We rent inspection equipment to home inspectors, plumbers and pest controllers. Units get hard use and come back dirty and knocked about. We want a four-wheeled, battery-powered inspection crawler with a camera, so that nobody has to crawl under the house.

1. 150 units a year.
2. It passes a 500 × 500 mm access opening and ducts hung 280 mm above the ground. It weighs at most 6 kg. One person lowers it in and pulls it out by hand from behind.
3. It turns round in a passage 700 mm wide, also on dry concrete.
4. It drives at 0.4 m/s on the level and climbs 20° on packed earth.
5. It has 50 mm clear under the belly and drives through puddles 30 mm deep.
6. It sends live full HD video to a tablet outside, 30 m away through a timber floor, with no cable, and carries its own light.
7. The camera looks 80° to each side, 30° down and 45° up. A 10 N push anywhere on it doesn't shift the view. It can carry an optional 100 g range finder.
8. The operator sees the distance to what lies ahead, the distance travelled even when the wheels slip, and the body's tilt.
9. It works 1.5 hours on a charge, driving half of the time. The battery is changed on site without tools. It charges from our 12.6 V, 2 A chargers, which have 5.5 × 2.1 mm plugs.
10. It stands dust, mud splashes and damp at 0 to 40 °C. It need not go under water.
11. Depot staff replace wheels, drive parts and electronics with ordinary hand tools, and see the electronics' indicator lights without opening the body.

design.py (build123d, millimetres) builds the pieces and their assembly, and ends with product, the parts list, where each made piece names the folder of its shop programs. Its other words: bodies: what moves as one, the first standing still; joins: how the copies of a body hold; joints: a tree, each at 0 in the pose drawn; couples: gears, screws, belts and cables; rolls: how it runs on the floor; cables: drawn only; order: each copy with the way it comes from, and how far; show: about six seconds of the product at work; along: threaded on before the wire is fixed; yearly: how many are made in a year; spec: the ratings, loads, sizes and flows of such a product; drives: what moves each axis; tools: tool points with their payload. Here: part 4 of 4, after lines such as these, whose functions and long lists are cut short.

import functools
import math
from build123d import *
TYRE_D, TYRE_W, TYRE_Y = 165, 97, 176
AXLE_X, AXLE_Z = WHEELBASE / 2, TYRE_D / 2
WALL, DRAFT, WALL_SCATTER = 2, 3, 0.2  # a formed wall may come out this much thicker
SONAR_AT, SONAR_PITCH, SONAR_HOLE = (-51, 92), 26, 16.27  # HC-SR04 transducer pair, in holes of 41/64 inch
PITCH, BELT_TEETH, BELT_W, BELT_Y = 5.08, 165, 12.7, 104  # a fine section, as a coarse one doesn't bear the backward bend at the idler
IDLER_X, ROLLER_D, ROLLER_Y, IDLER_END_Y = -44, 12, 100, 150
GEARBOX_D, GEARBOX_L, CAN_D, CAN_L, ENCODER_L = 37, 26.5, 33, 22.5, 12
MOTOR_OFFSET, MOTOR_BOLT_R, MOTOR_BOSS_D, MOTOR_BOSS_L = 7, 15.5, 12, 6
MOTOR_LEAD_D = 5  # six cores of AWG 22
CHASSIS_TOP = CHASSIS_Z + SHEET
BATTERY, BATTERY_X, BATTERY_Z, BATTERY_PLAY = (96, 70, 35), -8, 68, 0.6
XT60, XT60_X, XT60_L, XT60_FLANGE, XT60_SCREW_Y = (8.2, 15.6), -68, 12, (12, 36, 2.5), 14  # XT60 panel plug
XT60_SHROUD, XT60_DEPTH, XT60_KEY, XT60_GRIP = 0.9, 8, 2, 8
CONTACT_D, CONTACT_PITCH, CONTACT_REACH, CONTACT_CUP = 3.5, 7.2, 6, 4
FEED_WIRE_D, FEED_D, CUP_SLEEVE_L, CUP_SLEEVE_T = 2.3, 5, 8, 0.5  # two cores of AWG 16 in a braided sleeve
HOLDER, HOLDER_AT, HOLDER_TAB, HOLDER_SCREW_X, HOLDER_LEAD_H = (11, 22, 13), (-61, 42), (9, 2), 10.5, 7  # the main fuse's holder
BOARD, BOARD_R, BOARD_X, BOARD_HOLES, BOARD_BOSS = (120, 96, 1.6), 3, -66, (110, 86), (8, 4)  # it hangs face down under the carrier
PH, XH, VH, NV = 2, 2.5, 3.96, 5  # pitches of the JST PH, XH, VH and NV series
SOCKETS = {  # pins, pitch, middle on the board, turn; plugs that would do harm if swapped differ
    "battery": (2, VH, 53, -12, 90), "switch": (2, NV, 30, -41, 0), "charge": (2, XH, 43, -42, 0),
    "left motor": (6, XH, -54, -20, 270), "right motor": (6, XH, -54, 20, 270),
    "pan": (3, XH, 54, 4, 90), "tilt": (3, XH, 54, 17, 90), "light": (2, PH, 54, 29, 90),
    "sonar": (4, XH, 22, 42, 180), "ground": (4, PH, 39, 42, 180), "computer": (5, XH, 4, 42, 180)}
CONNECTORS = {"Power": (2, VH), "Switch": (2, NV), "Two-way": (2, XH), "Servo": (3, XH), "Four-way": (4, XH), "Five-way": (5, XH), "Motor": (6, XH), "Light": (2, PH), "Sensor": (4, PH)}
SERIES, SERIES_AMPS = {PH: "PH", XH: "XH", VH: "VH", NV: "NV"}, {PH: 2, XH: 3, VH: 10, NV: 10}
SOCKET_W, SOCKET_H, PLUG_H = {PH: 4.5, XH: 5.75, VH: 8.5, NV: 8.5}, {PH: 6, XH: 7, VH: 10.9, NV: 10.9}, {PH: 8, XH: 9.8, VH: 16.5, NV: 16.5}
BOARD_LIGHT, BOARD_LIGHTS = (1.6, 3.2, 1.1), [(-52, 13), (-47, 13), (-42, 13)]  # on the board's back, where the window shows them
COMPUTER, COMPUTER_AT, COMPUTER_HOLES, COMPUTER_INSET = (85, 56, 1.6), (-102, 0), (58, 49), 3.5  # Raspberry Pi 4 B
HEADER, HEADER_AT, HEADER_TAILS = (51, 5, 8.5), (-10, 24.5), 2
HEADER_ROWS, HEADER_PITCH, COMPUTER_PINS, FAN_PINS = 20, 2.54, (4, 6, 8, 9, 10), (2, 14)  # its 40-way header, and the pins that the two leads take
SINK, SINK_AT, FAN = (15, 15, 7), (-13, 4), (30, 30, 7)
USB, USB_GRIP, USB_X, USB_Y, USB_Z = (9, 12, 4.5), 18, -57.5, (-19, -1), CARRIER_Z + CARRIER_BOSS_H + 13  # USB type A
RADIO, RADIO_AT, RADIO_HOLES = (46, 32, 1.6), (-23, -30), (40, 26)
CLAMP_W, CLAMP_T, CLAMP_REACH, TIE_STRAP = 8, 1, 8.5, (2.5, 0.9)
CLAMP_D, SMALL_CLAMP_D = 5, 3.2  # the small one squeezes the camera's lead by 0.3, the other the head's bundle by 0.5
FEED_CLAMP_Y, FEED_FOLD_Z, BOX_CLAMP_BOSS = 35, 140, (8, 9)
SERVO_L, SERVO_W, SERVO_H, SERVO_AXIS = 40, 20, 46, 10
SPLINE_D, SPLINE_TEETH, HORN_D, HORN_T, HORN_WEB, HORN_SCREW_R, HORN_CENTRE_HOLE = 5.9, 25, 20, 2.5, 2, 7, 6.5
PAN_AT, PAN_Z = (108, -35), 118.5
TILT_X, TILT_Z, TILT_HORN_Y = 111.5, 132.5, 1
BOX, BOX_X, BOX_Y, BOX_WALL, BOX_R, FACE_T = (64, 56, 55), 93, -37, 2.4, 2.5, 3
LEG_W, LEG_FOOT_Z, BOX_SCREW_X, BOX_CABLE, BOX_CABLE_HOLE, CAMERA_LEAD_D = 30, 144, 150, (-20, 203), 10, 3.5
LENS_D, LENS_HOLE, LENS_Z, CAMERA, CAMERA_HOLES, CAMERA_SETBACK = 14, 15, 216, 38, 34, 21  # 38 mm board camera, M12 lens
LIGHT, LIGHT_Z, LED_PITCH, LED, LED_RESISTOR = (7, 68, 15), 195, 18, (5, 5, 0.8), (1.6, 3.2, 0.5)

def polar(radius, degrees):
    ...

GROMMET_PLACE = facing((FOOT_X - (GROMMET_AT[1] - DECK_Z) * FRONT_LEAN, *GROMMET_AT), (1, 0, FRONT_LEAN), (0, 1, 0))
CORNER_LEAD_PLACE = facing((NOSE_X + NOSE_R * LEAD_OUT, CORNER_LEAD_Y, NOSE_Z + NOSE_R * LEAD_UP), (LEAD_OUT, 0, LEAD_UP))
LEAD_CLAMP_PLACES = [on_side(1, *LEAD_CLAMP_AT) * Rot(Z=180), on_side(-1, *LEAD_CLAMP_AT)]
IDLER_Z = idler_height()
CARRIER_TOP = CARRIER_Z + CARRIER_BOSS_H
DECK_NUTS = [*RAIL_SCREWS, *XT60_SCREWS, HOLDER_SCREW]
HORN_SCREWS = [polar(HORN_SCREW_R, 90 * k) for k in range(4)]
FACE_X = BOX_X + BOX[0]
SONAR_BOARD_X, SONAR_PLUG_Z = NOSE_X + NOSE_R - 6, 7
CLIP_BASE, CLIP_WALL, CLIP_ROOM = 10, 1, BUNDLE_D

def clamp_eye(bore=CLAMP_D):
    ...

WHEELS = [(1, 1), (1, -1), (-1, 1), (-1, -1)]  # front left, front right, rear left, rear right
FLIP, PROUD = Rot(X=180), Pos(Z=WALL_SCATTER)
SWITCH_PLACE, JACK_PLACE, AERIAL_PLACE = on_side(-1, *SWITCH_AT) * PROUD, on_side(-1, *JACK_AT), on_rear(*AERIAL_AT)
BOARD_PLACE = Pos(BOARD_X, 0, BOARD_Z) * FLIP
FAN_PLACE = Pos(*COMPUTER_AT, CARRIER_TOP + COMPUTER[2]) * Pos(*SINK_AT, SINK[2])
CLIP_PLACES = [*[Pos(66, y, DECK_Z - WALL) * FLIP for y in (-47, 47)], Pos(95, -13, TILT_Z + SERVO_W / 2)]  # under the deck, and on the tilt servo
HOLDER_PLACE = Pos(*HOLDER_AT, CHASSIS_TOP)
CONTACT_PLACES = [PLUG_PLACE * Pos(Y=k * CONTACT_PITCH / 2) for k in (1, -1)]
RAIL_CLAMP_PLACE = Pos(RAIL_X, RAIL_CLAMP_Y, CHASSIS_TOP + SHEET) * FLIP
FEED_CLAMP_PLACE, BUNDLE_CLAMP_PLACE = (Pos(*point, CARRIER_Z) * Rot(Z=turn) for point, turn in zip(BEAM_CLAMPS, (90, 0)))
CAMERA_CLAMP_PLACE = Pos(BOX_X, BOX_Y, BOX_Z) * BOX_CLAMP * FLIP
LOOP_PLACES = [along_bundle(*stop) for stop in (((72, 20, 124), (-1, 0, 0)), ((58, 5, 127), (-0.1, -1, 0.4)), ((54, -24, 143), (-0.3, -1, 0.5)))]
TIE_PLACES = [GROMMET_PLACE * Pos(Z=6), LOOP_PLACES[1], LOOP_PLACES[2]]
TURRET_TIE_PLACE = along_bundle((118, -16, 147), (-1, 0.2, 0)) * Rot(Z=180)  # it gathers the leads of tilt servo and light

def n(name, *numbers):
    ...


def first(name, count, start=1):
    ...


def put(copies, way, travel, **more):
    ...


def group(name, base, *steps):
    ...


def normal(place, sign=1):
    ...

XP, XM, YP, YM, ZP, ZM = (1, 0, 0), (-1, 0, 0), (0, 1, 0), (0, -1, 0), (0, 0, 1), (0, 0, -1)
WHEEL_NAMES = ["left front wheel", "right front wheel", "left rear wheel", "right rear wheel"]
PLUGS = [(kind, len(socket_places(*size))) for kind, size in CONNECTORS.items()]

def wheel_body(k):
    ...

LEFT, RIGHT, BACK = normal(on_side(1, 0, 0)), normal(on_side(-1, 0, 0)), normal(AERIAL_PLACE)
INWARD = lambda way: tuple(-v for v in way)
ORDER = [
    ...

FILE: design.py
    # The shell goes on, and comes off, with the head and the sensors on it and with wheels and belts in place.
    group("shell", "Shell-1", put("Window-1", ZM, 110), put("@mount", ZM, 40), put(first("Cable clip", 2), ZM, 40), put("@tail", BACK, 15), put(first("Tail screw", 4), INWARD(BACK), 10),
          put("Aerial socket-1", INWARD(BACK), 20), put("Aerial nut-1", BACK, 18), put("Grommet-1", normal(GROMMET_PLACE), 10),
          {"put": ["Ultrasonic sensor-1", *first("Sensor mesh", 2)], "path": [[-15, 0, 0], [0, 0, -30]]},
          put("Corner box-1", ZP, 30), put(first("Corner screw", 2), ZP, 15), put(first("Corner nut", 2), ZM, 40),
          put("Ground sensor-1", ZP, 30), put(first("Sensor screw", 2), ZP, 25), put("Corner lid-1", ZP, 10), put(first("Lid screw", 2), ZP, 12),
          put("@carrier", ZM, 100), put(n("Carrier screw", 1, 2), LEFT, 12), put(n("Carrier screw", 3, 4), RIGHT, 12),
          put("Rocker switch-1", RIGHT, 30), put("Charging socket-1", RIGHT, 20), put("Charging socket nut-1", INWARD(RIGHT), 15),
          put(["Servo-1", "Servo output-1"], ZM, 45), put(first("Pan servo screw", 4), ZM, 45), put("Pan seal-1", ZP, 10), put("Thrust ring-1", ZP, 10),
          put("Servo horn-1", ZP, 10), put("Spline screw-1", ZP, 10),
          put("@bracket", ZP, 10), put(first("Horn screw", 4), ZP, 30),
          put(["Servo-2", "Servo output-2"], YP, 35), put(first("Nut plate", 2), ZP, 22), put(first("Tilt servo screw", 4), YP, 20),
          put("Servo horn-2", YP, 10), put("Spline screw-2", YP, 10), put("Cable clip-3", ZP, 10),
          {"put": ["@camera"], "path": [[0, 2, 0], [0, 0, 40]]}, put(first("Horn screw", 4, 5), YP, 10), put("Pivot bush-1", YM, 10), put("Pivot screw-1", YM, 15),
          put(n("Lead clamp", 4, 5), ZM, 15), put(n("Grip screw", 2, 3), ZM, 15), {"put": [*first("Cable tie", len(TIE_PLACES)), "Stop tie-1", "Lead tie-1"], "in_place": "tied"},
          # The shell lies on its roof behind the chassis, tail to tail. Only three leads come from there, battery and motors, and they are long enough for it.
          *[step for m, way in ((1, LEFT), (2, RIGHT)) for step in (put(f"Clamp screw-{m}", way, 12), put(f"Lead clamp-{m}", INWARD(way), 12), put(f"Clamp nut-{m}", INWARD(way), 12))],
          put([copy for kind, count in PLUGS for copy in first(f"{kind} plug", count)], ZM, 12)),
    put("@shell", ZP, 100), put(first("Shell screw", 2), LEFT, 140), put(first("Shell screw", 2, 3), RIGHT, 140),
    group("hull", "Hull-1", put(["Rear seam strip-1", *first("Side seam strip", 2), "Front seam strip-1"], ZP, 10)),
    put("@hull", ZM, 30), put(first("Hull screw", 4) + first("Belly screw", 4), ZM, 12), put("Battery-1", ZM, 50), put("Pack plug-1", ZM, 45),
    group("hatch", "Hatch-1", put(["Hatch gasket-1", *first("Battery pad", 2)], ZP, 10)), put("@hatch", ZM, 15), put(first("Thumb screw", 4), ZM, 15)]


def lead(d, finish, *stops):
    """A cable through (body, point) or (body, point, direction); without a direction it runs smoothly between its neighbours."""
    points, through = [Vector(stop[1]) for stop in stops], []
    for k, stop in enumerate(stops):
        way = Vector(stop[2]) if len(stop) > 2 else (points[k] - points[k - 1]).normalized() + (points[k + 1] - points[k]).normalized()
        through.append([stop[0], [round(v, 2) for v in points[k]], [round(v, 3) for v in way.normalized()]])
    return {"d": d, "finish": finish, "through": through}


def fixed(*stops):
    return [("body", *stop) if isinstance(stop[0], tuple) else ("body", stop) for stop in stops]


def pin(name, way, along=0.0):
    """Where a wire leaves (way ZM) or enters (way ZP) a plug on the control board, so many pitches from its middle."""
    _, pitch, x, y, turn = SOCKETS[name]
    return tuple((BOARD_PLACE * Pos(x, y, BOARD[2] + PLUG_H[pitch]) * Rot(Z=turn) * Pos(along * pitch, 0)).position), way


def header_pins(*numbers):
    """Where a lead comes down on these pins of the computer's header. They count from the card holder's end, the even ones along the board's edge."""
    x = sum((k - 1) // 2 - (HEADER_ROWS - 1) / 2 for k in numbers) / len(numbers)
    y = sum(0.5 - k % 2 for k in numbers) / len(numbers)
    return tuple((Pos(*COMPUTER_AT, HEADER_TOP) * Pos(*HEADER_AT) * Pos(x * HEADER_PITCH, y * HEADER_PITCH)).position), ZM


def through_clamp(place, way, across=0.0, up=0.0, bore=CLAMP_D):
    """Straight through a P-clip, and through the tie behind it; across and up lie in the clip's own y and z."""
    eye = (place * clamp_eye(bore) * Pos(0, across, up)).position
    return [(tuple(eye + Vector(way) * reach), way) for reach in (-CLAMP_W / 2, CLAMP_W)]

def bundled(across, up, packed):
    """A lead's way in the head's bundle: round the loop that gives the slack for pan and tilt, through the ties and the grommet, and into the P-clip behind it, at the place packed."""
    places = LOOP_PLACES + [GROMMET_PLACE * Pos(Z=z) for z in (8, -2)]
    return [(tuple((place * Pos(across, up)).position), normal(place, -1)) for place in places] + through_clamp(BUNDLE_CLAMP_PLACE, XM, *packed)


def gathered(across, up):
    return "turret", tuple((TURRET_TIE_PLACE * Pos(across, up)).position), normal(TURRET_TIE_PLACE, -1)


def feed(across=0.0):
    """The battery's feed in its sleeve, from the P-clip on the left rail to that on the carrier. Its fold lets the shell be laid behind the chassis."""
    tail = [(-146, 85, XM), (-166, 65, YM), (-166, 30, YM), (-150, 14, XP), (-134, 30, YP), (-134, 40, YP), (-116, 58, XP)]  # over the motors' leads
    fold = [((-13, 80, 149), XM), ((-66, 84, 150), XM), *[((x, y, FEED_FOLD_Z), way) for x, y, way in tail], ((-9, 58, 143), XP)]
    return [*through_clamp(RAIL_CLAMP_PLACE, XP, -across), *[((x + across * way[1], y - across * way[0], z), way) for (x, y, z), way in fold], *through_clamp(FEED_CLAMP_PLACE, YM, across)]


def motor_lead(name, side, fold_z):
    """Up through the deck, in a fold across the tail, and through the clamp on the shell's wall."""
    riser, clamp = MOTOR_OFFSET - AXLE_X, LEAD_CLAMP_PLACES[side < 0] * Pos(Z=-WALL) * clamp_eye()
    outward = (0, side, 0)
    return lead(MOTOR_LEAD_D, DARK_WIRE, *fixed(
        ((riser, side * 15, AXLE_Z + CAN_D / 2 + 0.5), ZP), ((riser - 5, -side * 6, fold_z), (-0.15, -side, 0)), ((-138, -side * 42, fold_z), INWARD(outward)),
        ((-154, -side * 58, fold_z), XM), ((-170, -side * 42, fold_z), outward), ((-170, side * 62, fold_z), outward), ((-145, side * 88, 130), XP),
        (tuple(clamp.position), XP), ((-102, side * 89, 130), XP), ((-84, side * 70, 124), INWARD(outward)), ((-84, side * 42, 117), INWARD(outward)),
        ((-103, side * 21, 115), XM), pin(f"{name} motor", ZP)))


def through_clip(k, across=0.0, up=0.0):
    """Backward through a cable clip."""
    return tuple((CLIP_PLACES[k - 1] * Pos(Z=CLIP_WALL + CLIP_ROOM / 2)).position + Vector(0, across, up)), XM


RED, DARK_WIRE, WHITE = "#c0281e plastic", "black rubber", "white plastic"
PAIR = ((-0.5, RED), (0.5, DARK_WIRE))
SWITCH_TABS = [tuple((SWITCH_PLACE * Pos(x, 0, -24)).position) for x in (5, -5)]
JACK_TAGS = [tuple((JACK_PLACE * PROUD * Pos(x, 0, -13)).position) for x in (1.6, -1.6)]
HEADER_TOP = CARRIER_TOP + COMPUTER[2] + HEADER[2]
CUP_ENDS = [[(tuple((place * Pos(Z=XT60_FLANGE[2] + z)).position), ZP) for z in (CONTACT_CUP, CUP_SLEEVE_L)] for place in CONTACT_PLACES]
HOLDER_ENDS = [(tuple((HOLDER_PLACE * Pos(0, k * HOLDER[1] / 2, HOLDER_LEAD_H)).position), YP) for k in (-1, 1)]
CABLES = [
    # the pack's own lead, in the well behind it
    *[lead(FEED_WIRE_D, colour, *fixed(((BATTERY_X - BATTERY[0] / 2, 22, 75 - 5 * k), XM), ((XT60_X, 12 + 2 * k, 75 - 5 * k), YM),
                               ((XT60_X, -CONTACT_PITCH * k, CHASSIS_TOP - XT60_L - XT60_GRIP), ZP))) for k, colour in ((0.5, RED), (-0.5, DARK_WIRE))],
    # From the plug's sleeved cups the plus wire goes straight into the main fuse.
    lead(FEED_WIRE_D, RED, *fixed(*CUP_ENDS[0], ((-66, 12, 129), (0.25, 1, 0)), HOLDER_ENDS[0])),
    # Only the battery's and the motors' leads cross from the chassis to the shell; their folds let the shell be laid behind it.
    *[lead(FEED_WIRE_D, colour, *fixed(*start, *feed(k * FEED_WIRE_D), ((6 - 2 * k, 12 - VH * k, 128), (-0.2, -0.2, -1)), ((-5, 12 - VH * k, 116), XM), pin("battery", ZP, k)))
      for (k, colour), start in zip(PAIR, ([HOLDER_ENDS[1]], [*CUP_ENDS[1], ((-70, 6, 132), (-0.2, 1, 0)), ((-70, 54, 119), YP)]))],
    lead(FEED_D, DARK_WIRE, *fixed(*feed())),
    motor_lead("left", 1, 123), motor_lead("right", -1, 130),
    # switch and charging socket
    *[lead(FEED_WIRE_D, RED, *fixed(pin("switch", ZM, k), ((-36 + NV * k, 31, 116), YM), ((tab[0], -44, 116), YM), (tab, RIGHT))) for k, tab in zip((0.5, -0.5), SWITCH_TABS)],
    *[lead(1.6, colour, *fixed(pin("charge", ZM, -k), ((-12, 42 - 2 * k, 121), XP), ((6 - 2 * k, 24, 113), YM), ((6 - 2 * k, -48, 113), YM), (tag, RIGHT)))
      for (k, colour), tag in zip(PAIR, JACK_TAGS)],
    # pan servo (a flat lead), ultrasonic sensor and ground sensor: over the axle tube, and up through the fork of the deck
    lead(1.3, RED, *fixed(((108, -45, 78), YM), ((102, -51, 79), XM), (86, -48, 94), through_clip(1, 1.6), ((46, -45.4, 110), XM), (33, -42, 118),
                          (14, -18, 121), ((-3, -4, 123), XM), pin("pan", ZP))),
    lead(2.8, DARK_WIRE, *fixed(((SONAR_BOARD_X - 8.6, SONAR_AT[0], SONAR_AT[1] + SONAR_PLUG_Z), XM), ((126, -53.5, 99.4), XM), ((98, -53.5, 99.4), XM), through_clip(1, -1.2),
                                ((50, -48.5, 109.5), XM), ((22, -48, 120), XM), ((-31, -44, 120.5), XM), pin("sonar", ZP))),
    lead(2.4, DARK_WIRE, *fixed(((183.5, 61.5, 105.6), XM), *[(tuple((CORNER_LEAD_PLACE * Pos(Z=z)).position), normal(CORNER_LEAD_PLACE, -1)) for z in (4, -3)],
                                ((142, 50, 99), XM), (120, 46, 101), through_clip(2), ((50, 47, 109.5), XM), (31, 42, 119), ((26, 22, 125), YM), ((26, -20, 125), YM),
                                ((8, -40, 125), XM), ((-18, -42, 124.5), XM), pin("ground", ZP))),
    # computer, fan, radio and aerial
    lead(2.8, DARK_WIRE, *fixed(pin("computer", ZM), ((-62, -52, 121.5), YM), ((-62, -62, 132), ZP), ((-66, -62, 154), ZP), ((-89, -36, 172), YP), ((-89, 10, 175), YP),
                                ((-103, HEADER_AT[1], 176.5), XM), ((-120, HEADER_AT[1], 177), XM), header_pins(*COMPUTER_PINS))),
    *[lead(1.2, colour, *fixed((tuple((FAN_PLACE * Pos(-1.4 * k, FAN[1] / 2, FAN[2] - 1)).position), YP), *way, header_pins(number)))
      for (k, colour), number, way in zip(PAIR, FAN_PINS, ([((-123, 30, 173), XM), ((-130, 29.5, 173), XM)], []))],
    lead(3, DARK_WIRE, *fixed(((USB_X + USB_GRIP, USB_Y[0], USB_Z), XP), ((3, -8, 167), XP), ((14, -19, 163), YM), ((3, RADIO_AT[1], 160.6), XM), ((0, RADIO_AT[1], 160.6), XM))),
    lead(1.4, DARK_WIRE, *fixed(((-36, -36, 160.5), XM), (-66, -48, 158), ((-118, -72, 142), XM), (tuple((AERIAL_PLACE * Pos(Z=-WALL - 9)).position), BACK))),
    # camera: a turn of slack in the box lets its face come off
    lead(CAMERA_LEAD_D, DARK_WIRE, ("head", (FACE_X - CAMERA_SETBACK - 6.6, BOX_Y + 12, LENS_Z - 10), XM), ("head", (117, -25, 216), (-0.2, -0.2, 1)),
         ("head", (110, -44, 228), (-0.2, -1, 0)), *[("head", point, YP) for point, _ in through_clamp(CAMERA_CLAMP_PLACE, YM, bore=SMALL_CLAMP_D)[::-1]],
         ("head", (BOX_X + 4, *BOX_CABLE), XM), ("head", (BOX_X - 3, *BOX_CABLE), XM),
         *fixed((76, -4, 188), ((83, 14, 150), ZM), ((85, 17, 137), ZM), *bundled(-1.5, 0, (-0.7, 0)), ((-4, -28, 142.5), YP), ((1, -8, 142), YP), ((6, 7, 156), ZP), ((-8, 8, USB_Z), XM),
                ((USB_X + USB_GRIP, USB_Y[1], USB_Z), XM))),
    # tilt servo and light: over the servo's back, and into the bundle
    *[lead(1.3, colour, ("turret", (TILT_X + SERVO_AXIS, -39, TILT_Z + k), XP), ("turret", (132 + k * 0.3, -30, 138 + k)), ("turret", (128, -20, 146 + k)),
           gathered(*polar(1.1, -51 * k)), ("turret", *through_clip(3, -1.5, k)), ("turret", (86, -14.5, 146.5 + k), XM),
           *fixed((76, -3, 142 + k), (81, 11, 129 + k), *bundled(1, k, polar(1.8, 60 * k)), ((3, -31, 139 + k), (-0.1, 1, -0.7)), ((-4, -17 - k, 124 + k), XM), pin("tilt", ZP, k / 1.4)))
      for k, colour in ((-1.4, DARK_WIRE), (0, RED), (1.4, WHITE))],
    *[lead(1.2, colour, ("head", (FACE_X + 3.5, BOX_Y + LIGHT[1] / 2, LIGHT_Z + 6 * k), YP), ("head", (159, 5, 185 + 4 * k)), ("turret", (144, -11, 152 + 2.6 * k)),
           gathered(*polar(1.1, 180 + 72 * k)), ("turret", *through_clip(3, 1.5, 2.6 * k)), ("turret", (88, -11.5, 146.5 + 2.6 * k), XM),
           *fixed((79, -2, 143 + 2.6 * k), (83, 12, 130 + 2.6 * k), *bundled(2.4, 1.4 * k, polar(1.8, 84 * k)), ((4, -35, 138 + 2 * k), (-0.2, 0.6, -1)), ((-5, -29 - 2 * k, 127), XM), pin("light", ZP, k)))
      for k, colour in PAIR]]


def made(folder, material, finish, **more):
    return {"folder": folder, "material": material, "finish": finish, **more}


def unit(name, material, finish, grams, **more):
    return {"bought": name, "material": material, "finish": finish, "grams": grams, **more}


def thread(d, pitch, x, y, start, end, male=False):
    return {"male": male, "d": d, "pitch": pitch, "from": [x, y, start], "to": [x, y, end]}


BLACK, GREY, BLACK_METAL, BRIGHT, DARK = "#1d1e20 plastic", "#2c2e32 plastic", "#18191b anodised", "stainless steel", "blackened steel"
GEARMOTOR = "DC gear motor JGB37-520, 37 mm, 12 V 3 A, 168:1, 60 rpm, with Hall encoder"
SERVO = "standard servo 6 V 2 A, 1.8 N m, metal gears, ball bearing, splash-proof"
BATTERY_PLUG, SMALL_BEARING = "XT60 panel plug 30 A", "sealed stainless ball bearing MR106-2RS, 6 x 10 x 3, radial play MC5"
SONAR, STRIP = "ultrasonic range sensor module HC-SR04, 5 V 0.1 W", "L-section sealing strip 5 x 3, cut to length"
HARDWARE = {
    **dict.fromkeys(("Tail screw", "Rail screw", "Cradle screw", "Spline screw", "Plug screw", "Holder screw", "Grip screw"), ("ISO7380 M3x6", BRIGHT)),
    **dict.fromkeys(("Shell screw", "Hull screw"), ("ISO7380 M3x6", DARK)), **dict.fromkeys(("Clamp nut", "Corner nut"), ("ISO10511 M3", BRIGHT)),
    **dict.fromkeys(("Pivot screw", "Leg screw", "Tilt servo screw"), ("ISO7380 M3x10", BRIGHT)), **dict.fromkeys(("Chassis nut", "Rail nut", "Grip nut", "Pivot nut"), ("CLINCH M3", BRIGHT)),
    **dict.fromkeys(("Module screw", "Sensor screw", "Camera screw"), ("TAPPING 2.2x6.5", BRIGHT)),
    "Light screw": ("TAPPING 2.2x13", BRIGHT), "Leg nut": ("ISO4032 M3", BRIGHT), **dict.fromkeys(("Bearing outer ring", "Bearing inner ring"), ("BEARING 608", "steel")),
    "Horn screw": ("ISO7380 M3x5", BRIGHT), "Pan servo screw": ("ISO7380 M3x8", BRIGHT), "Rear tie screw": ("ISO4762 M3x20", BRIGHT), "Carrier screw": ("ISO7380 M4x8", DARK),
    "Housing screw": ("ISO4762 M3x12", BRIGHT), "Belly screw": ("ISO7380 M3x8", DARK), "Clamp screw": ("ISO7380 M3x10", DARK),
    "Motor screw": ("ISO10642 M3x10", BRIGHT), "Corner screw": ("ISO10642 M3x12", DARK),
    "Wheel screw": ("ISO7045 M4x10", BRIGHT), "Board screw": ("ISO7045 M3x6", BRIGHT), "Rim screw": ("TAPPING 2.9x9.5", DARK),
    "Idler clamp screw": ("ISO4017 M6x20", BRIGHT), "Idler end screw": ("ISO7045 M4x10", BRIGHT),
    "Insert M3": ("INSERT M3x4", "brass"), "Insert M4": ("INSERT M4x6", "brass"),
    "Lens seal": ("ORING 14x1.5", "black rubber"), "Charging socket": ("JACK 5.5x2.1", "chrome"), "Charging socket nut": ("ISO4035 M8x1", BRIGHT)}

product = {
    "name": "Four-wheel crawl space inspection crawler",
    "yearly": 150,
    "pieces": {
        "Shell": made("shell", "ABS", BLACK), "Hull": made("hull", "ABS", BLACK), "Window": made("window", "PC", "clear"),
        "Tail plate": made("tail_plate", "PA12", GREY), "Corner box": made("corner_box", "PA12", GREY), "Corner lid": made("corner_lid", "PA12", GREY),
        "Camera box": made("camera_box", "ASA", GREY), "Camera face": made("camera_face", "ASA", GREY),
        "Carrier": made("carrier", "PA12", BLACK), "Battery cradle": made("battery_cradle", "ASA", BLACK), "Servo mount": made("servo_mount", "PA12", BLACK),
        "Front pulley": made("front_pulley", "PC-ABS", GREY), "Rear pulley": made("rear_pulley", "PC-ABS", BLACK), "Pulley flange": made("pulley_flange", "ABS", GREY),
        "Pulley disc": made("pulley_disc", "ABS", GREY), "Thrust ring": made("thrust_ring", "acetal (POM)", BLACK), "Seal block": made("seal_block", "ASA", BLACK),
        "Chassis": made("chassis", "aluminium 5052-H32", "aluminium"), "Side rail": made("side_rail", "aluminium 5052-H32", "aluminium"),
        "Hatch": made("hatch", "aluminium 5052-H32", BLACK_METAL), "Pan bracket": made("pan_bracket", "aluminium 5052-H32", BLACK_METAL),
        "Tilt yoke": made("tilt_yoke", "aluminium 5052-H32", BLACK_METAL), "Motor plate": made("motor_plate", "aluminium 6061-T6", "aluminium"),
        "Bearing housing": made("bearing_housing", "aluminium 6061-T6", BLACK_METAL), "Wheel hub": made("wheel_hub", "aluminium 6061-T6", BLACK_METAL),
        "Coupling": made("coupling", "steel C45", DARK), "Rear tie rod": made("rear_tie_rod", "aluminium 6061-T6", "aluminium"),
        "Axle tube": made("axle_tube", "aluminium 6061-T6", "aluminium"), "Tube flange": made("tube_flange", "aluminium 6061-T6", "aluminium"),
        "Idler pin": made("idler_pin", "alloy steel 42CrMo4", DARK), "Idler plate": made("idler_plate", "aluminium 6061-T6", "aluminium"),
        "Nut plate": made("nut_plate", "aluminium 6061-T6", BLACK_METAL),
        "Axle": made("axle", "alloy steel 42CrMo4", DARK), "Idler roller": made("idler_roller", "aluminium 6061-T6", "#2c2e32 anodised"),
        "Idler cap": made("idler_cap", "stainless steel 303", BRIGHT),
        "Pivot bush": made("pivot_bush", "brass C360", "brass"), "Control board": made("control_board", "FR4", "green"),
        **{name: made(name.lower().replace(" ", "_"), "foam", "black foam") for name in ("Battery pad", "Hatch gasket", "Housing seal", "Idler seal", "Pan seal")},  # closed-cell EPDM sponge
        "Tyre": unit("chevron monster truck tyre 165 x 97", "rubber", "#2a2c2e rubber", 255),
        "Rim": unit("deep-dish monster truck rim 95 x 66 for a six-bolt centre", "PA6", "#101112 plastic", 61),
        "Tyre foam": unit("foam insert, sold with the monster truck tyre", "foam", "grey foam", 30),
        **{f"{where} seam strip": unit(STRIP, "rubber EPDM", "black rubber", grams) for where, grams in (("Rear", 2.5), ("Side", 2.5), ("Front", 2))},
        "Idler bearing outer ring": unit(SMALL_BEARING, "stainless steel", "steel", 0.5), "Idler bearing inner ring": unit(SMALL_BEARING, "stainless steel", "steel", 0.3),
        "Belt": unit("timing belt 330XL050, 5.08 mm pitch, 12.7 wide", "rubber", "#26272a rubber", 24),
        "Gearmotor": unit(GEARMOTOR, "steel", "zinc steel", 185, threads=[thread(3, 0.5, MOTOR_OFFSET + x, y, 0, -5) for x, y in (polar(MOTOR_BOLT_R, 30 + 60 * k) for k in range(6))]),
        "Gearmotor shaft": unit(GEARMOTOR, "steel", "steel", 10),
        "Servo": unit(SERVO, "aluminium", "#8c1c30 paint", 58),
        "Servo output": unit(SERVO, "steel", "steel", 3, threads=[thread(3, 0.5, 0, 0, -HORN_WEB, -HORN_WEB - 6)]),
        "Servo horn": unit("round servo horn, 25 teeth", "aluminium", BLACK_METAL, 2, threads=[thread(3, 0.5, x, y, 0, -HORN_T) for x, y in HORN_SCREWS]),
        "Battery": unit("lithium-ion battery pack 12.6 V 8000 mAh, 3S3P, with protection board, thermistor and flying lead", "PVC", "#2458b8 plastic", 440),
        "Battery plug": unit(BATTERY_PLUG, "PA6", "yellow plastic", 4), "Battery contact": unit(BATTERY_PLUG, "brass", "gold", 1.5),
        "Pack plug": unit("XT60 cable plug 30 A, female", "PA6", "yellow plastic", 3.5),
        "Cup sleeve": unit("heat-shrink sleeve 4.8 to 1.6", "LDPE", "black plastic", 0.1),
        "Fuse holder": unit("mini blade fuse holder with leads and fixing tab, 32 V 20 A", "PA6", "black plastic", 6), "Main fuse": unit("mini blade fuse 32 V 10 A", "PA6", RED, 0.6),
        "Computer": unit("single-board computer Raspberry Pi 4 B, 5 V 5 W", "FR4", "#2a8f96 plastic", 46),
        "Fan": unit("heat sink fan 30 x 30 x 7, 5 V 0.5 W", "PBT-GF30", "black plastic", 6),
        "Radio": unit("long-range USB Wi-Fi module with chip aerial, 5 V 2 W", "FR4", "#c0281e plastic", 12),
        "Camera": unit("USB board camera 38 x 38, 1920 x 1080, 2.8 mm lens, 5 V 1 W", "FR4", "#0c0c0e plastic", 20),
        "Light bar": unit("LED module with two screw holes, three LEDs, 12 V 1.5 W", "PVC", "white plastic", 9),
        "Board light": unit("indicator LED, size 1206", "FR4", "white plastic", 0.01),
        "Ultrasonic sensor": unit(SONAR, "aluminium", "aluminium", 8), "Sensor mesh": unit(SONAR, "steel", "#2b2c2e paint", 0.1),
        "Ground sensor": unit("optical flow and laser range sensor module 5 V 0.2 W", "FR4", "black plastic", 4),
        "Rocker switch": unit("snap-in rocker switch 12 V 20 A", "PA6", GREY, 8),
        "USB plug": unit("USB type A plug", "PVC", "black plastic", 4),
        "Aerial socket": unit("SMA bulkhead socket", "brass", "gold", 4, threads=[thread(6.35, 0.706, 0, 0, 0, 14, True)]),
        "Aerial nut": unit("SMA nut 1/4-36", "brass", "gold", 0.5, threads=[thread(6.35, 0.706, 0, 0, 0, 2)]),
        "Grommet": unit("split grommet 7 x 16", "rubber", "black rubber", 1), "Camera grommet": unit("split grommet 3.5 x 10", "rubber", "black rubber", 0.5),
        "Lead clamp": unit("P-clip for a 5 mm cable", "PA6", "black plastic", 0.4), "Camera clamp": unit("P-clip 3.2 mm", "PA6", "black plastic", 0.3),
        **{name: unit("cable tie 2.5 wide", "PA6", "black plastic", 0.2) for name in ("Cable tie", "Stop tie", "Lead tie")},
        "Cable clip": unit("self-adhesive cable clip 10 x 10", "PA6", "black plastic", 0.3),
        "Shaft seal": unit("shaft seal 12 x 22 x 5", "rubber NBR", "black rubber", 2),
        "Circlip": unit("circlip DIN 472 22 x 1", "stainless steel", BRIGHT, 1, flexible=True),
        "Wheel washer": unit("mudguard washer 4.3 x 20 x 1.5", "steel", DARK, 3.5), "Axle key": unit("parallel key DIN 6885 A 2 x 2 x 10", "steel", "steel", 0.3),
        "Hub screw": unit("button head screw with collar ISO 7380-2 M3x8", "stainless steel", DARK, 0.7, threads=[thread(3, 0.5, 0, 0, 0, -8, True)]),
        "Thumb screw": unit("knurled thumb screw DIN 653 M4x10", "stainless steel", DARK, 6, threads=[thread(4, 0.7, 0, 0, 0, -10, True)]),
        "Lid screw": unit("countersunk tapping screw ISO 7050 2.2x6.5", "steel", DARK, 0.2, threads=[thread(2.2, -0.8, 0, 0, -1, -6.5, True)]),
        "Face screw": unit("countersunk tapping screw ISO 7050 2.9x9.5", "steel", DARK, 0.5, threads=[thread(2.9, -1.1, 0, 0, -1.3, -9.5, True)]),
        **{f"{kind} {half}": unit(f"{half} JST {SERIES[pitch]} {pins}-way, {SERIES_AMPS[pitch]} A", "PA6", "white plastic", 0.6)
           for kind, (pins, pitch) in CONNECTORS.items() for half in ("socket", "plug")},
        **{name: {"bought": size, "finish": finish} for name, (size, finish) in HARDWARE.items()}},
    "bodies": {
        "body": ["Chassis-1"],
        **{name: wheel_body(k) for k, name in enumerate(WHEEL_NAMES, 1)},
        **{f"{side} idler": [f"Idler roller-{m}", *first("Idler bearing outer ring", 2, 2 * m - 1)] for m, side in ((1, "left"), (2, "right"))},
        "turret": ["Servo output-1", "Servo horn-1", "Spline screw-1", "Pan bracket-1", "Servo-2", "Pivot nut-1", "Pivot bush-1", "Pivot screw-1",
                   "Cable clip-3", "Lead tie-1", *first("Horn screw", 4), *first("Tilt servo screw", 4), *first("Nut plate", 2)],
        "head": ["Servo output-2", "Servo horn-2", "Spline screw-2", "Tilt yoke-1", "Camera box-1", "Camera face-1", "Face screw-1", "Camera-1", "Light bar-1",
                 "Camera grommet-1", "Camera clamp-1", "Grip screw-4", "Insert M3-23", "Lead tie-2", "Lens seal-1",
                 *first("Horn screw", 4, 5), *first("Leg screw", 2), *first("Leg nut", 2), *first("Camera screw", 4), *first("Light screw", 2)]},
    # Screws in metal are set with threadlocker, and those in or through plastic have a nylon patch or cut their own thread; no join says so
    "joins": [
        *[[f"Bearing inner ring-{i}", f"Axle-{(i + 1) // 2}", "press"] for i in range(1, 9)],
        *[[f"Idler bearing outer ring-{i}", f"Idler roller-{(i + 1) // 2}", "press"] for i in range(1, 5)],
        *[[f"{a}-{k}", f"{b}-{k}", how] for k in range(1, 5) for a, b, how in (
            ("Shaft seal", "Bearing housing", "press"), ("Housing seal", "Bearing housing", "glue"), ("Tyre", "Rim", "glue"))],
        *[[copy, "Axle tube-1", "weld"] for copy in first("Tube flange", 2)],  # TIG, a fillet all round
        *[[copy, "Chassis-1", "press"] for copy in first("Chassis nut", len(DECK_NUTS))],
        *[[f"Rail nut-{i}", f"Side rail-{(i + 1) // 2}", "press"] for i in range(1, 5)], ["Grip nut-1", "Side rail-1", "press"], ["Pivot nut-1", "Pan bracket-1", "press"],
        # The inserts are knurled and melted in with a hot tip
        *[[copy, "Tail plate-1", "press"] for copy in first("Insert M3", 4)], *[[copy, "Carrier-1", "press"] for copy in first("Insert M4", 4, 5) + first("Insert M3", 4, 13) + n("Insert M3", 21, 22)],
        *[[copy, "Battery cradle-1", "press"] for copy in first("Insert M3", 8, 5) + first("Insert M4", 4)], *[[copy, "Servo mount-1", "press"] for copy in first("Insert M3", 4, 17)],
        ["Insert M3-23", "Camera box-1", "press"],
        *[[f"{kind} socket-{i}", "Control board-1", "solder"] for kind, count in PLUGS for i in range(1, count + 1)],
        *[[copy, "Control board-1", "solder"] for copy in first("Board light", len(BOARD_LIGHTS))],
        # The plugs are pushed on by hand, and held by their contacts and locking ramps
        *[[f"{kind} plug-{i}", f"{kind} socket-{i}", "press"] for kind, count in PLUGS for i in range(1, count + 1)],
        *[[copy, "Computer-1", "press"] for copy in first("USB plug", 2)], ["Pack plug-1", "Battery plug-1", "press"], ["Main fuse-1", "Fuse holder-1", "press"],
        *[[f"Cup sleeve-{i}", f"Battery contact-{i}", "press"] for i in (1, 2)],  # a shrink fit
        *[[f"Pulley {ring}-{k}", f"{end} pulley-{m}", "glue"] for m in (1, 2) for ring, k, end in (("flange", m, "Front"), ("disc", m, "Front"), ("disc", m + 2, "Rear"))],
        *[[copy, "Hull-1", "glue"] for copy in ("Rear seam strip-1", *first("Side seam strip", 2), "Front seam strip-1")],
        *[[f"Seal block-{m}", f"Idler {other}-{m}", "glue"] for m in (1, 2) for other in ("plate", "seal")], ["Fan-1", "Computer-1", "glue"],
        ["Window-1", "Shell-1", "glue"], ["Ultrasonic sensor-1", "Shell-1", "glue"], ["Rocker switch-1", "Shell-1", "snap"], ["Grommet-1", "Shell-1", "snap"],
        ["Servo mount-1", "Shell-1", "glue"], ["Camera grommet-1", "Camera box-1", "snap"],
        *[[copy, "Hatch-1", "glue"] for copy in ("Hatch gasket-1", *first("Battery pad", 2))],
        *[[copy, base, "glue"] for copy, base in zip(first("Cable clip", 3), ("Shell-1", "Shell-1", "Servo-2"))]],
    "joints": [
        *[{"name": name, "type": "hinge", "on": "body", "moves": name, "at": [end * AXLE_X, side * TYRE_Y, AXLE_Z], "axis": YP} for name, (end, side) in zip(WHEEL_NAMES, WHEELS)],
        *[{"name": name, "type": "hinge", "on": "body", "moves": name, "at": [IDLER_X, side * BELT_Y, IDLER_Z], "axis": YP} for name, side in (("left idler", 1), ("right idler", -1))],
        {"name": "pan", "type": "hinge", "on": "body", "moves": "turret", "at": [*PAN_AT, PAN_Z], "axis": ZP, "range": [-90, 90]},
        # The head looks up until it comes near the cover's brow. Panned more than 45 to the right, the controller lets it down by 35 only, to keep the light bar off the tyre
        {"name": "tilt", "type": "hinge", "on": "turret", "moves": "head", "at": [TILT_X, TILT_HORN_Y, TILT_Z], "axis": YM, "range": [-40, 52]}],
    "couples": [
        *[{"follows": f"{side} front wheel", "drive": f"{side} rear wheel", "between": [f"Front pulley-{m}", f"Rear pulley-{m}"], "belt": f"Belt-{m}"} for m, side in ((1, "left"), (2, "right"))],
        # The idler runs on the belt's smooth back and so turns the other way; the belt itself is not crossed
        *[{"follows": f"{side} idler", "drive": f"{side} rear wheel", "between": [f"Idler roller-{m}", f"Rear pulley-{m}"], "belt": f"Belt-{m}", "crossed": True} for m, side in ((1, "left"), (2, "right"))]],
    "drives": [  # The belts run in the open and are set to 40 N a span; the bridges' current limit holds their pull to 56 N.
        *[{"joint": f"{side} rear wheel", "by": [f"Gearmotor-{m}", f"Gearmotor shaft-{m}"], "rated": 1.25, "peak": 2.2, "speed": 360} for m, side in ((1, "left"), (2, "right"))],
        *[{"joint": joint, "by": [f"Servo-{m}", f"Servo output-{m}"], "rated": 0.6, "peak": 1.8, "speed": 300} for m, joint in ((1, "pan"), (2, "tilt"))]],
    "tools": [{"on": "Camera-1", "at": [FACE_X, BOX_Y, LENS_Z], "payload_kg": 0.1}],  # the optional laser range finder
    "rolls": {"along": XP, "wheels": [[name, f"Tyre-{k}"] for k, name in enumerate(WHEEL_NAMES, 1)]},
    # Rails. The battery gives 12.6 V, 10 A at most, through its XT60 plug, the 10 A main fuse beside that plug, J1 (JST VH) and the rocker switch on J2 (JST NV),
    #   which cuts every drive and rail. The two plugs differ in pitch, and can't be swapped.
    #   The charging socket (12.6 V 2 A) joins between fuse and switch, through a 3 A fuse of its own. The switch is the only stop.
    #   12.6 V: two DRV8871 bridges, each limited to 2.1 A (a stalled motor would draw 2.4 to 2.8), and the light (0.12 A, through a 0.5 A fuse of its own, switched by Q1).
    #   The controller shuts a bridge off when its encoder has stood still for half a second under power.
    #   Three lights on the control board's back show the 5 V rail, the running controller and a bridge that it has shut off.
    #   6 V 3 A, from U4 and from U5: a servo each.   5 V 3 A, from U3: controller, inertial module, encoders, sensors, computer with its fan, and by USB camera and radio.
    # Left and right gearmotor and encoder: U1 and U2, by a six-core cable of AWG 22 each from J4 and J5. Pan and tilt servo: their own drivers, pulses and 6 V from J6 and J7.
    # Light: a pair from J8. Ultrasonic sensor: four cores from J9. Ground sensor: four cores from J10. Computer: 5 V and serial line from J11.
    # Camera and radio: USB from the computer. Socket for an optional aerial: coaxial lead from the radio. There are no brakes.
    # On the computer's header J11's lead takes pins 4 (5 V), 6 and 9 (ground), 8 (TXD) and 10 (RXD).
    # Fan: a pair from that header's pins 2 (5 V) and 14 (ground). It cools the processor and stirs the air of the closed body, whose walls shed the heat.
    "cables": CABLES,
    "order": ORDER,
    "show": [{"light": True, "seconds": 0.3}, {"move": {"roll": 350}, "seconds": 1.6}, {"move": {"pan": 70, "tilt": 15}, "seconds": 1},
             {"move": {"pan": -70, "tilt": 45}, "seconds": 1.4}, {"move": {"pan": 0, "tilt": -40}, "seconds": 1}, {"move": {"roll": 0, "tilt": 0}, "seconds": 1.4}],
    "spec": {"size": [432, 457, 241], "grams": 4540, "volts": 12.6, "run_hours": 1.5},
}
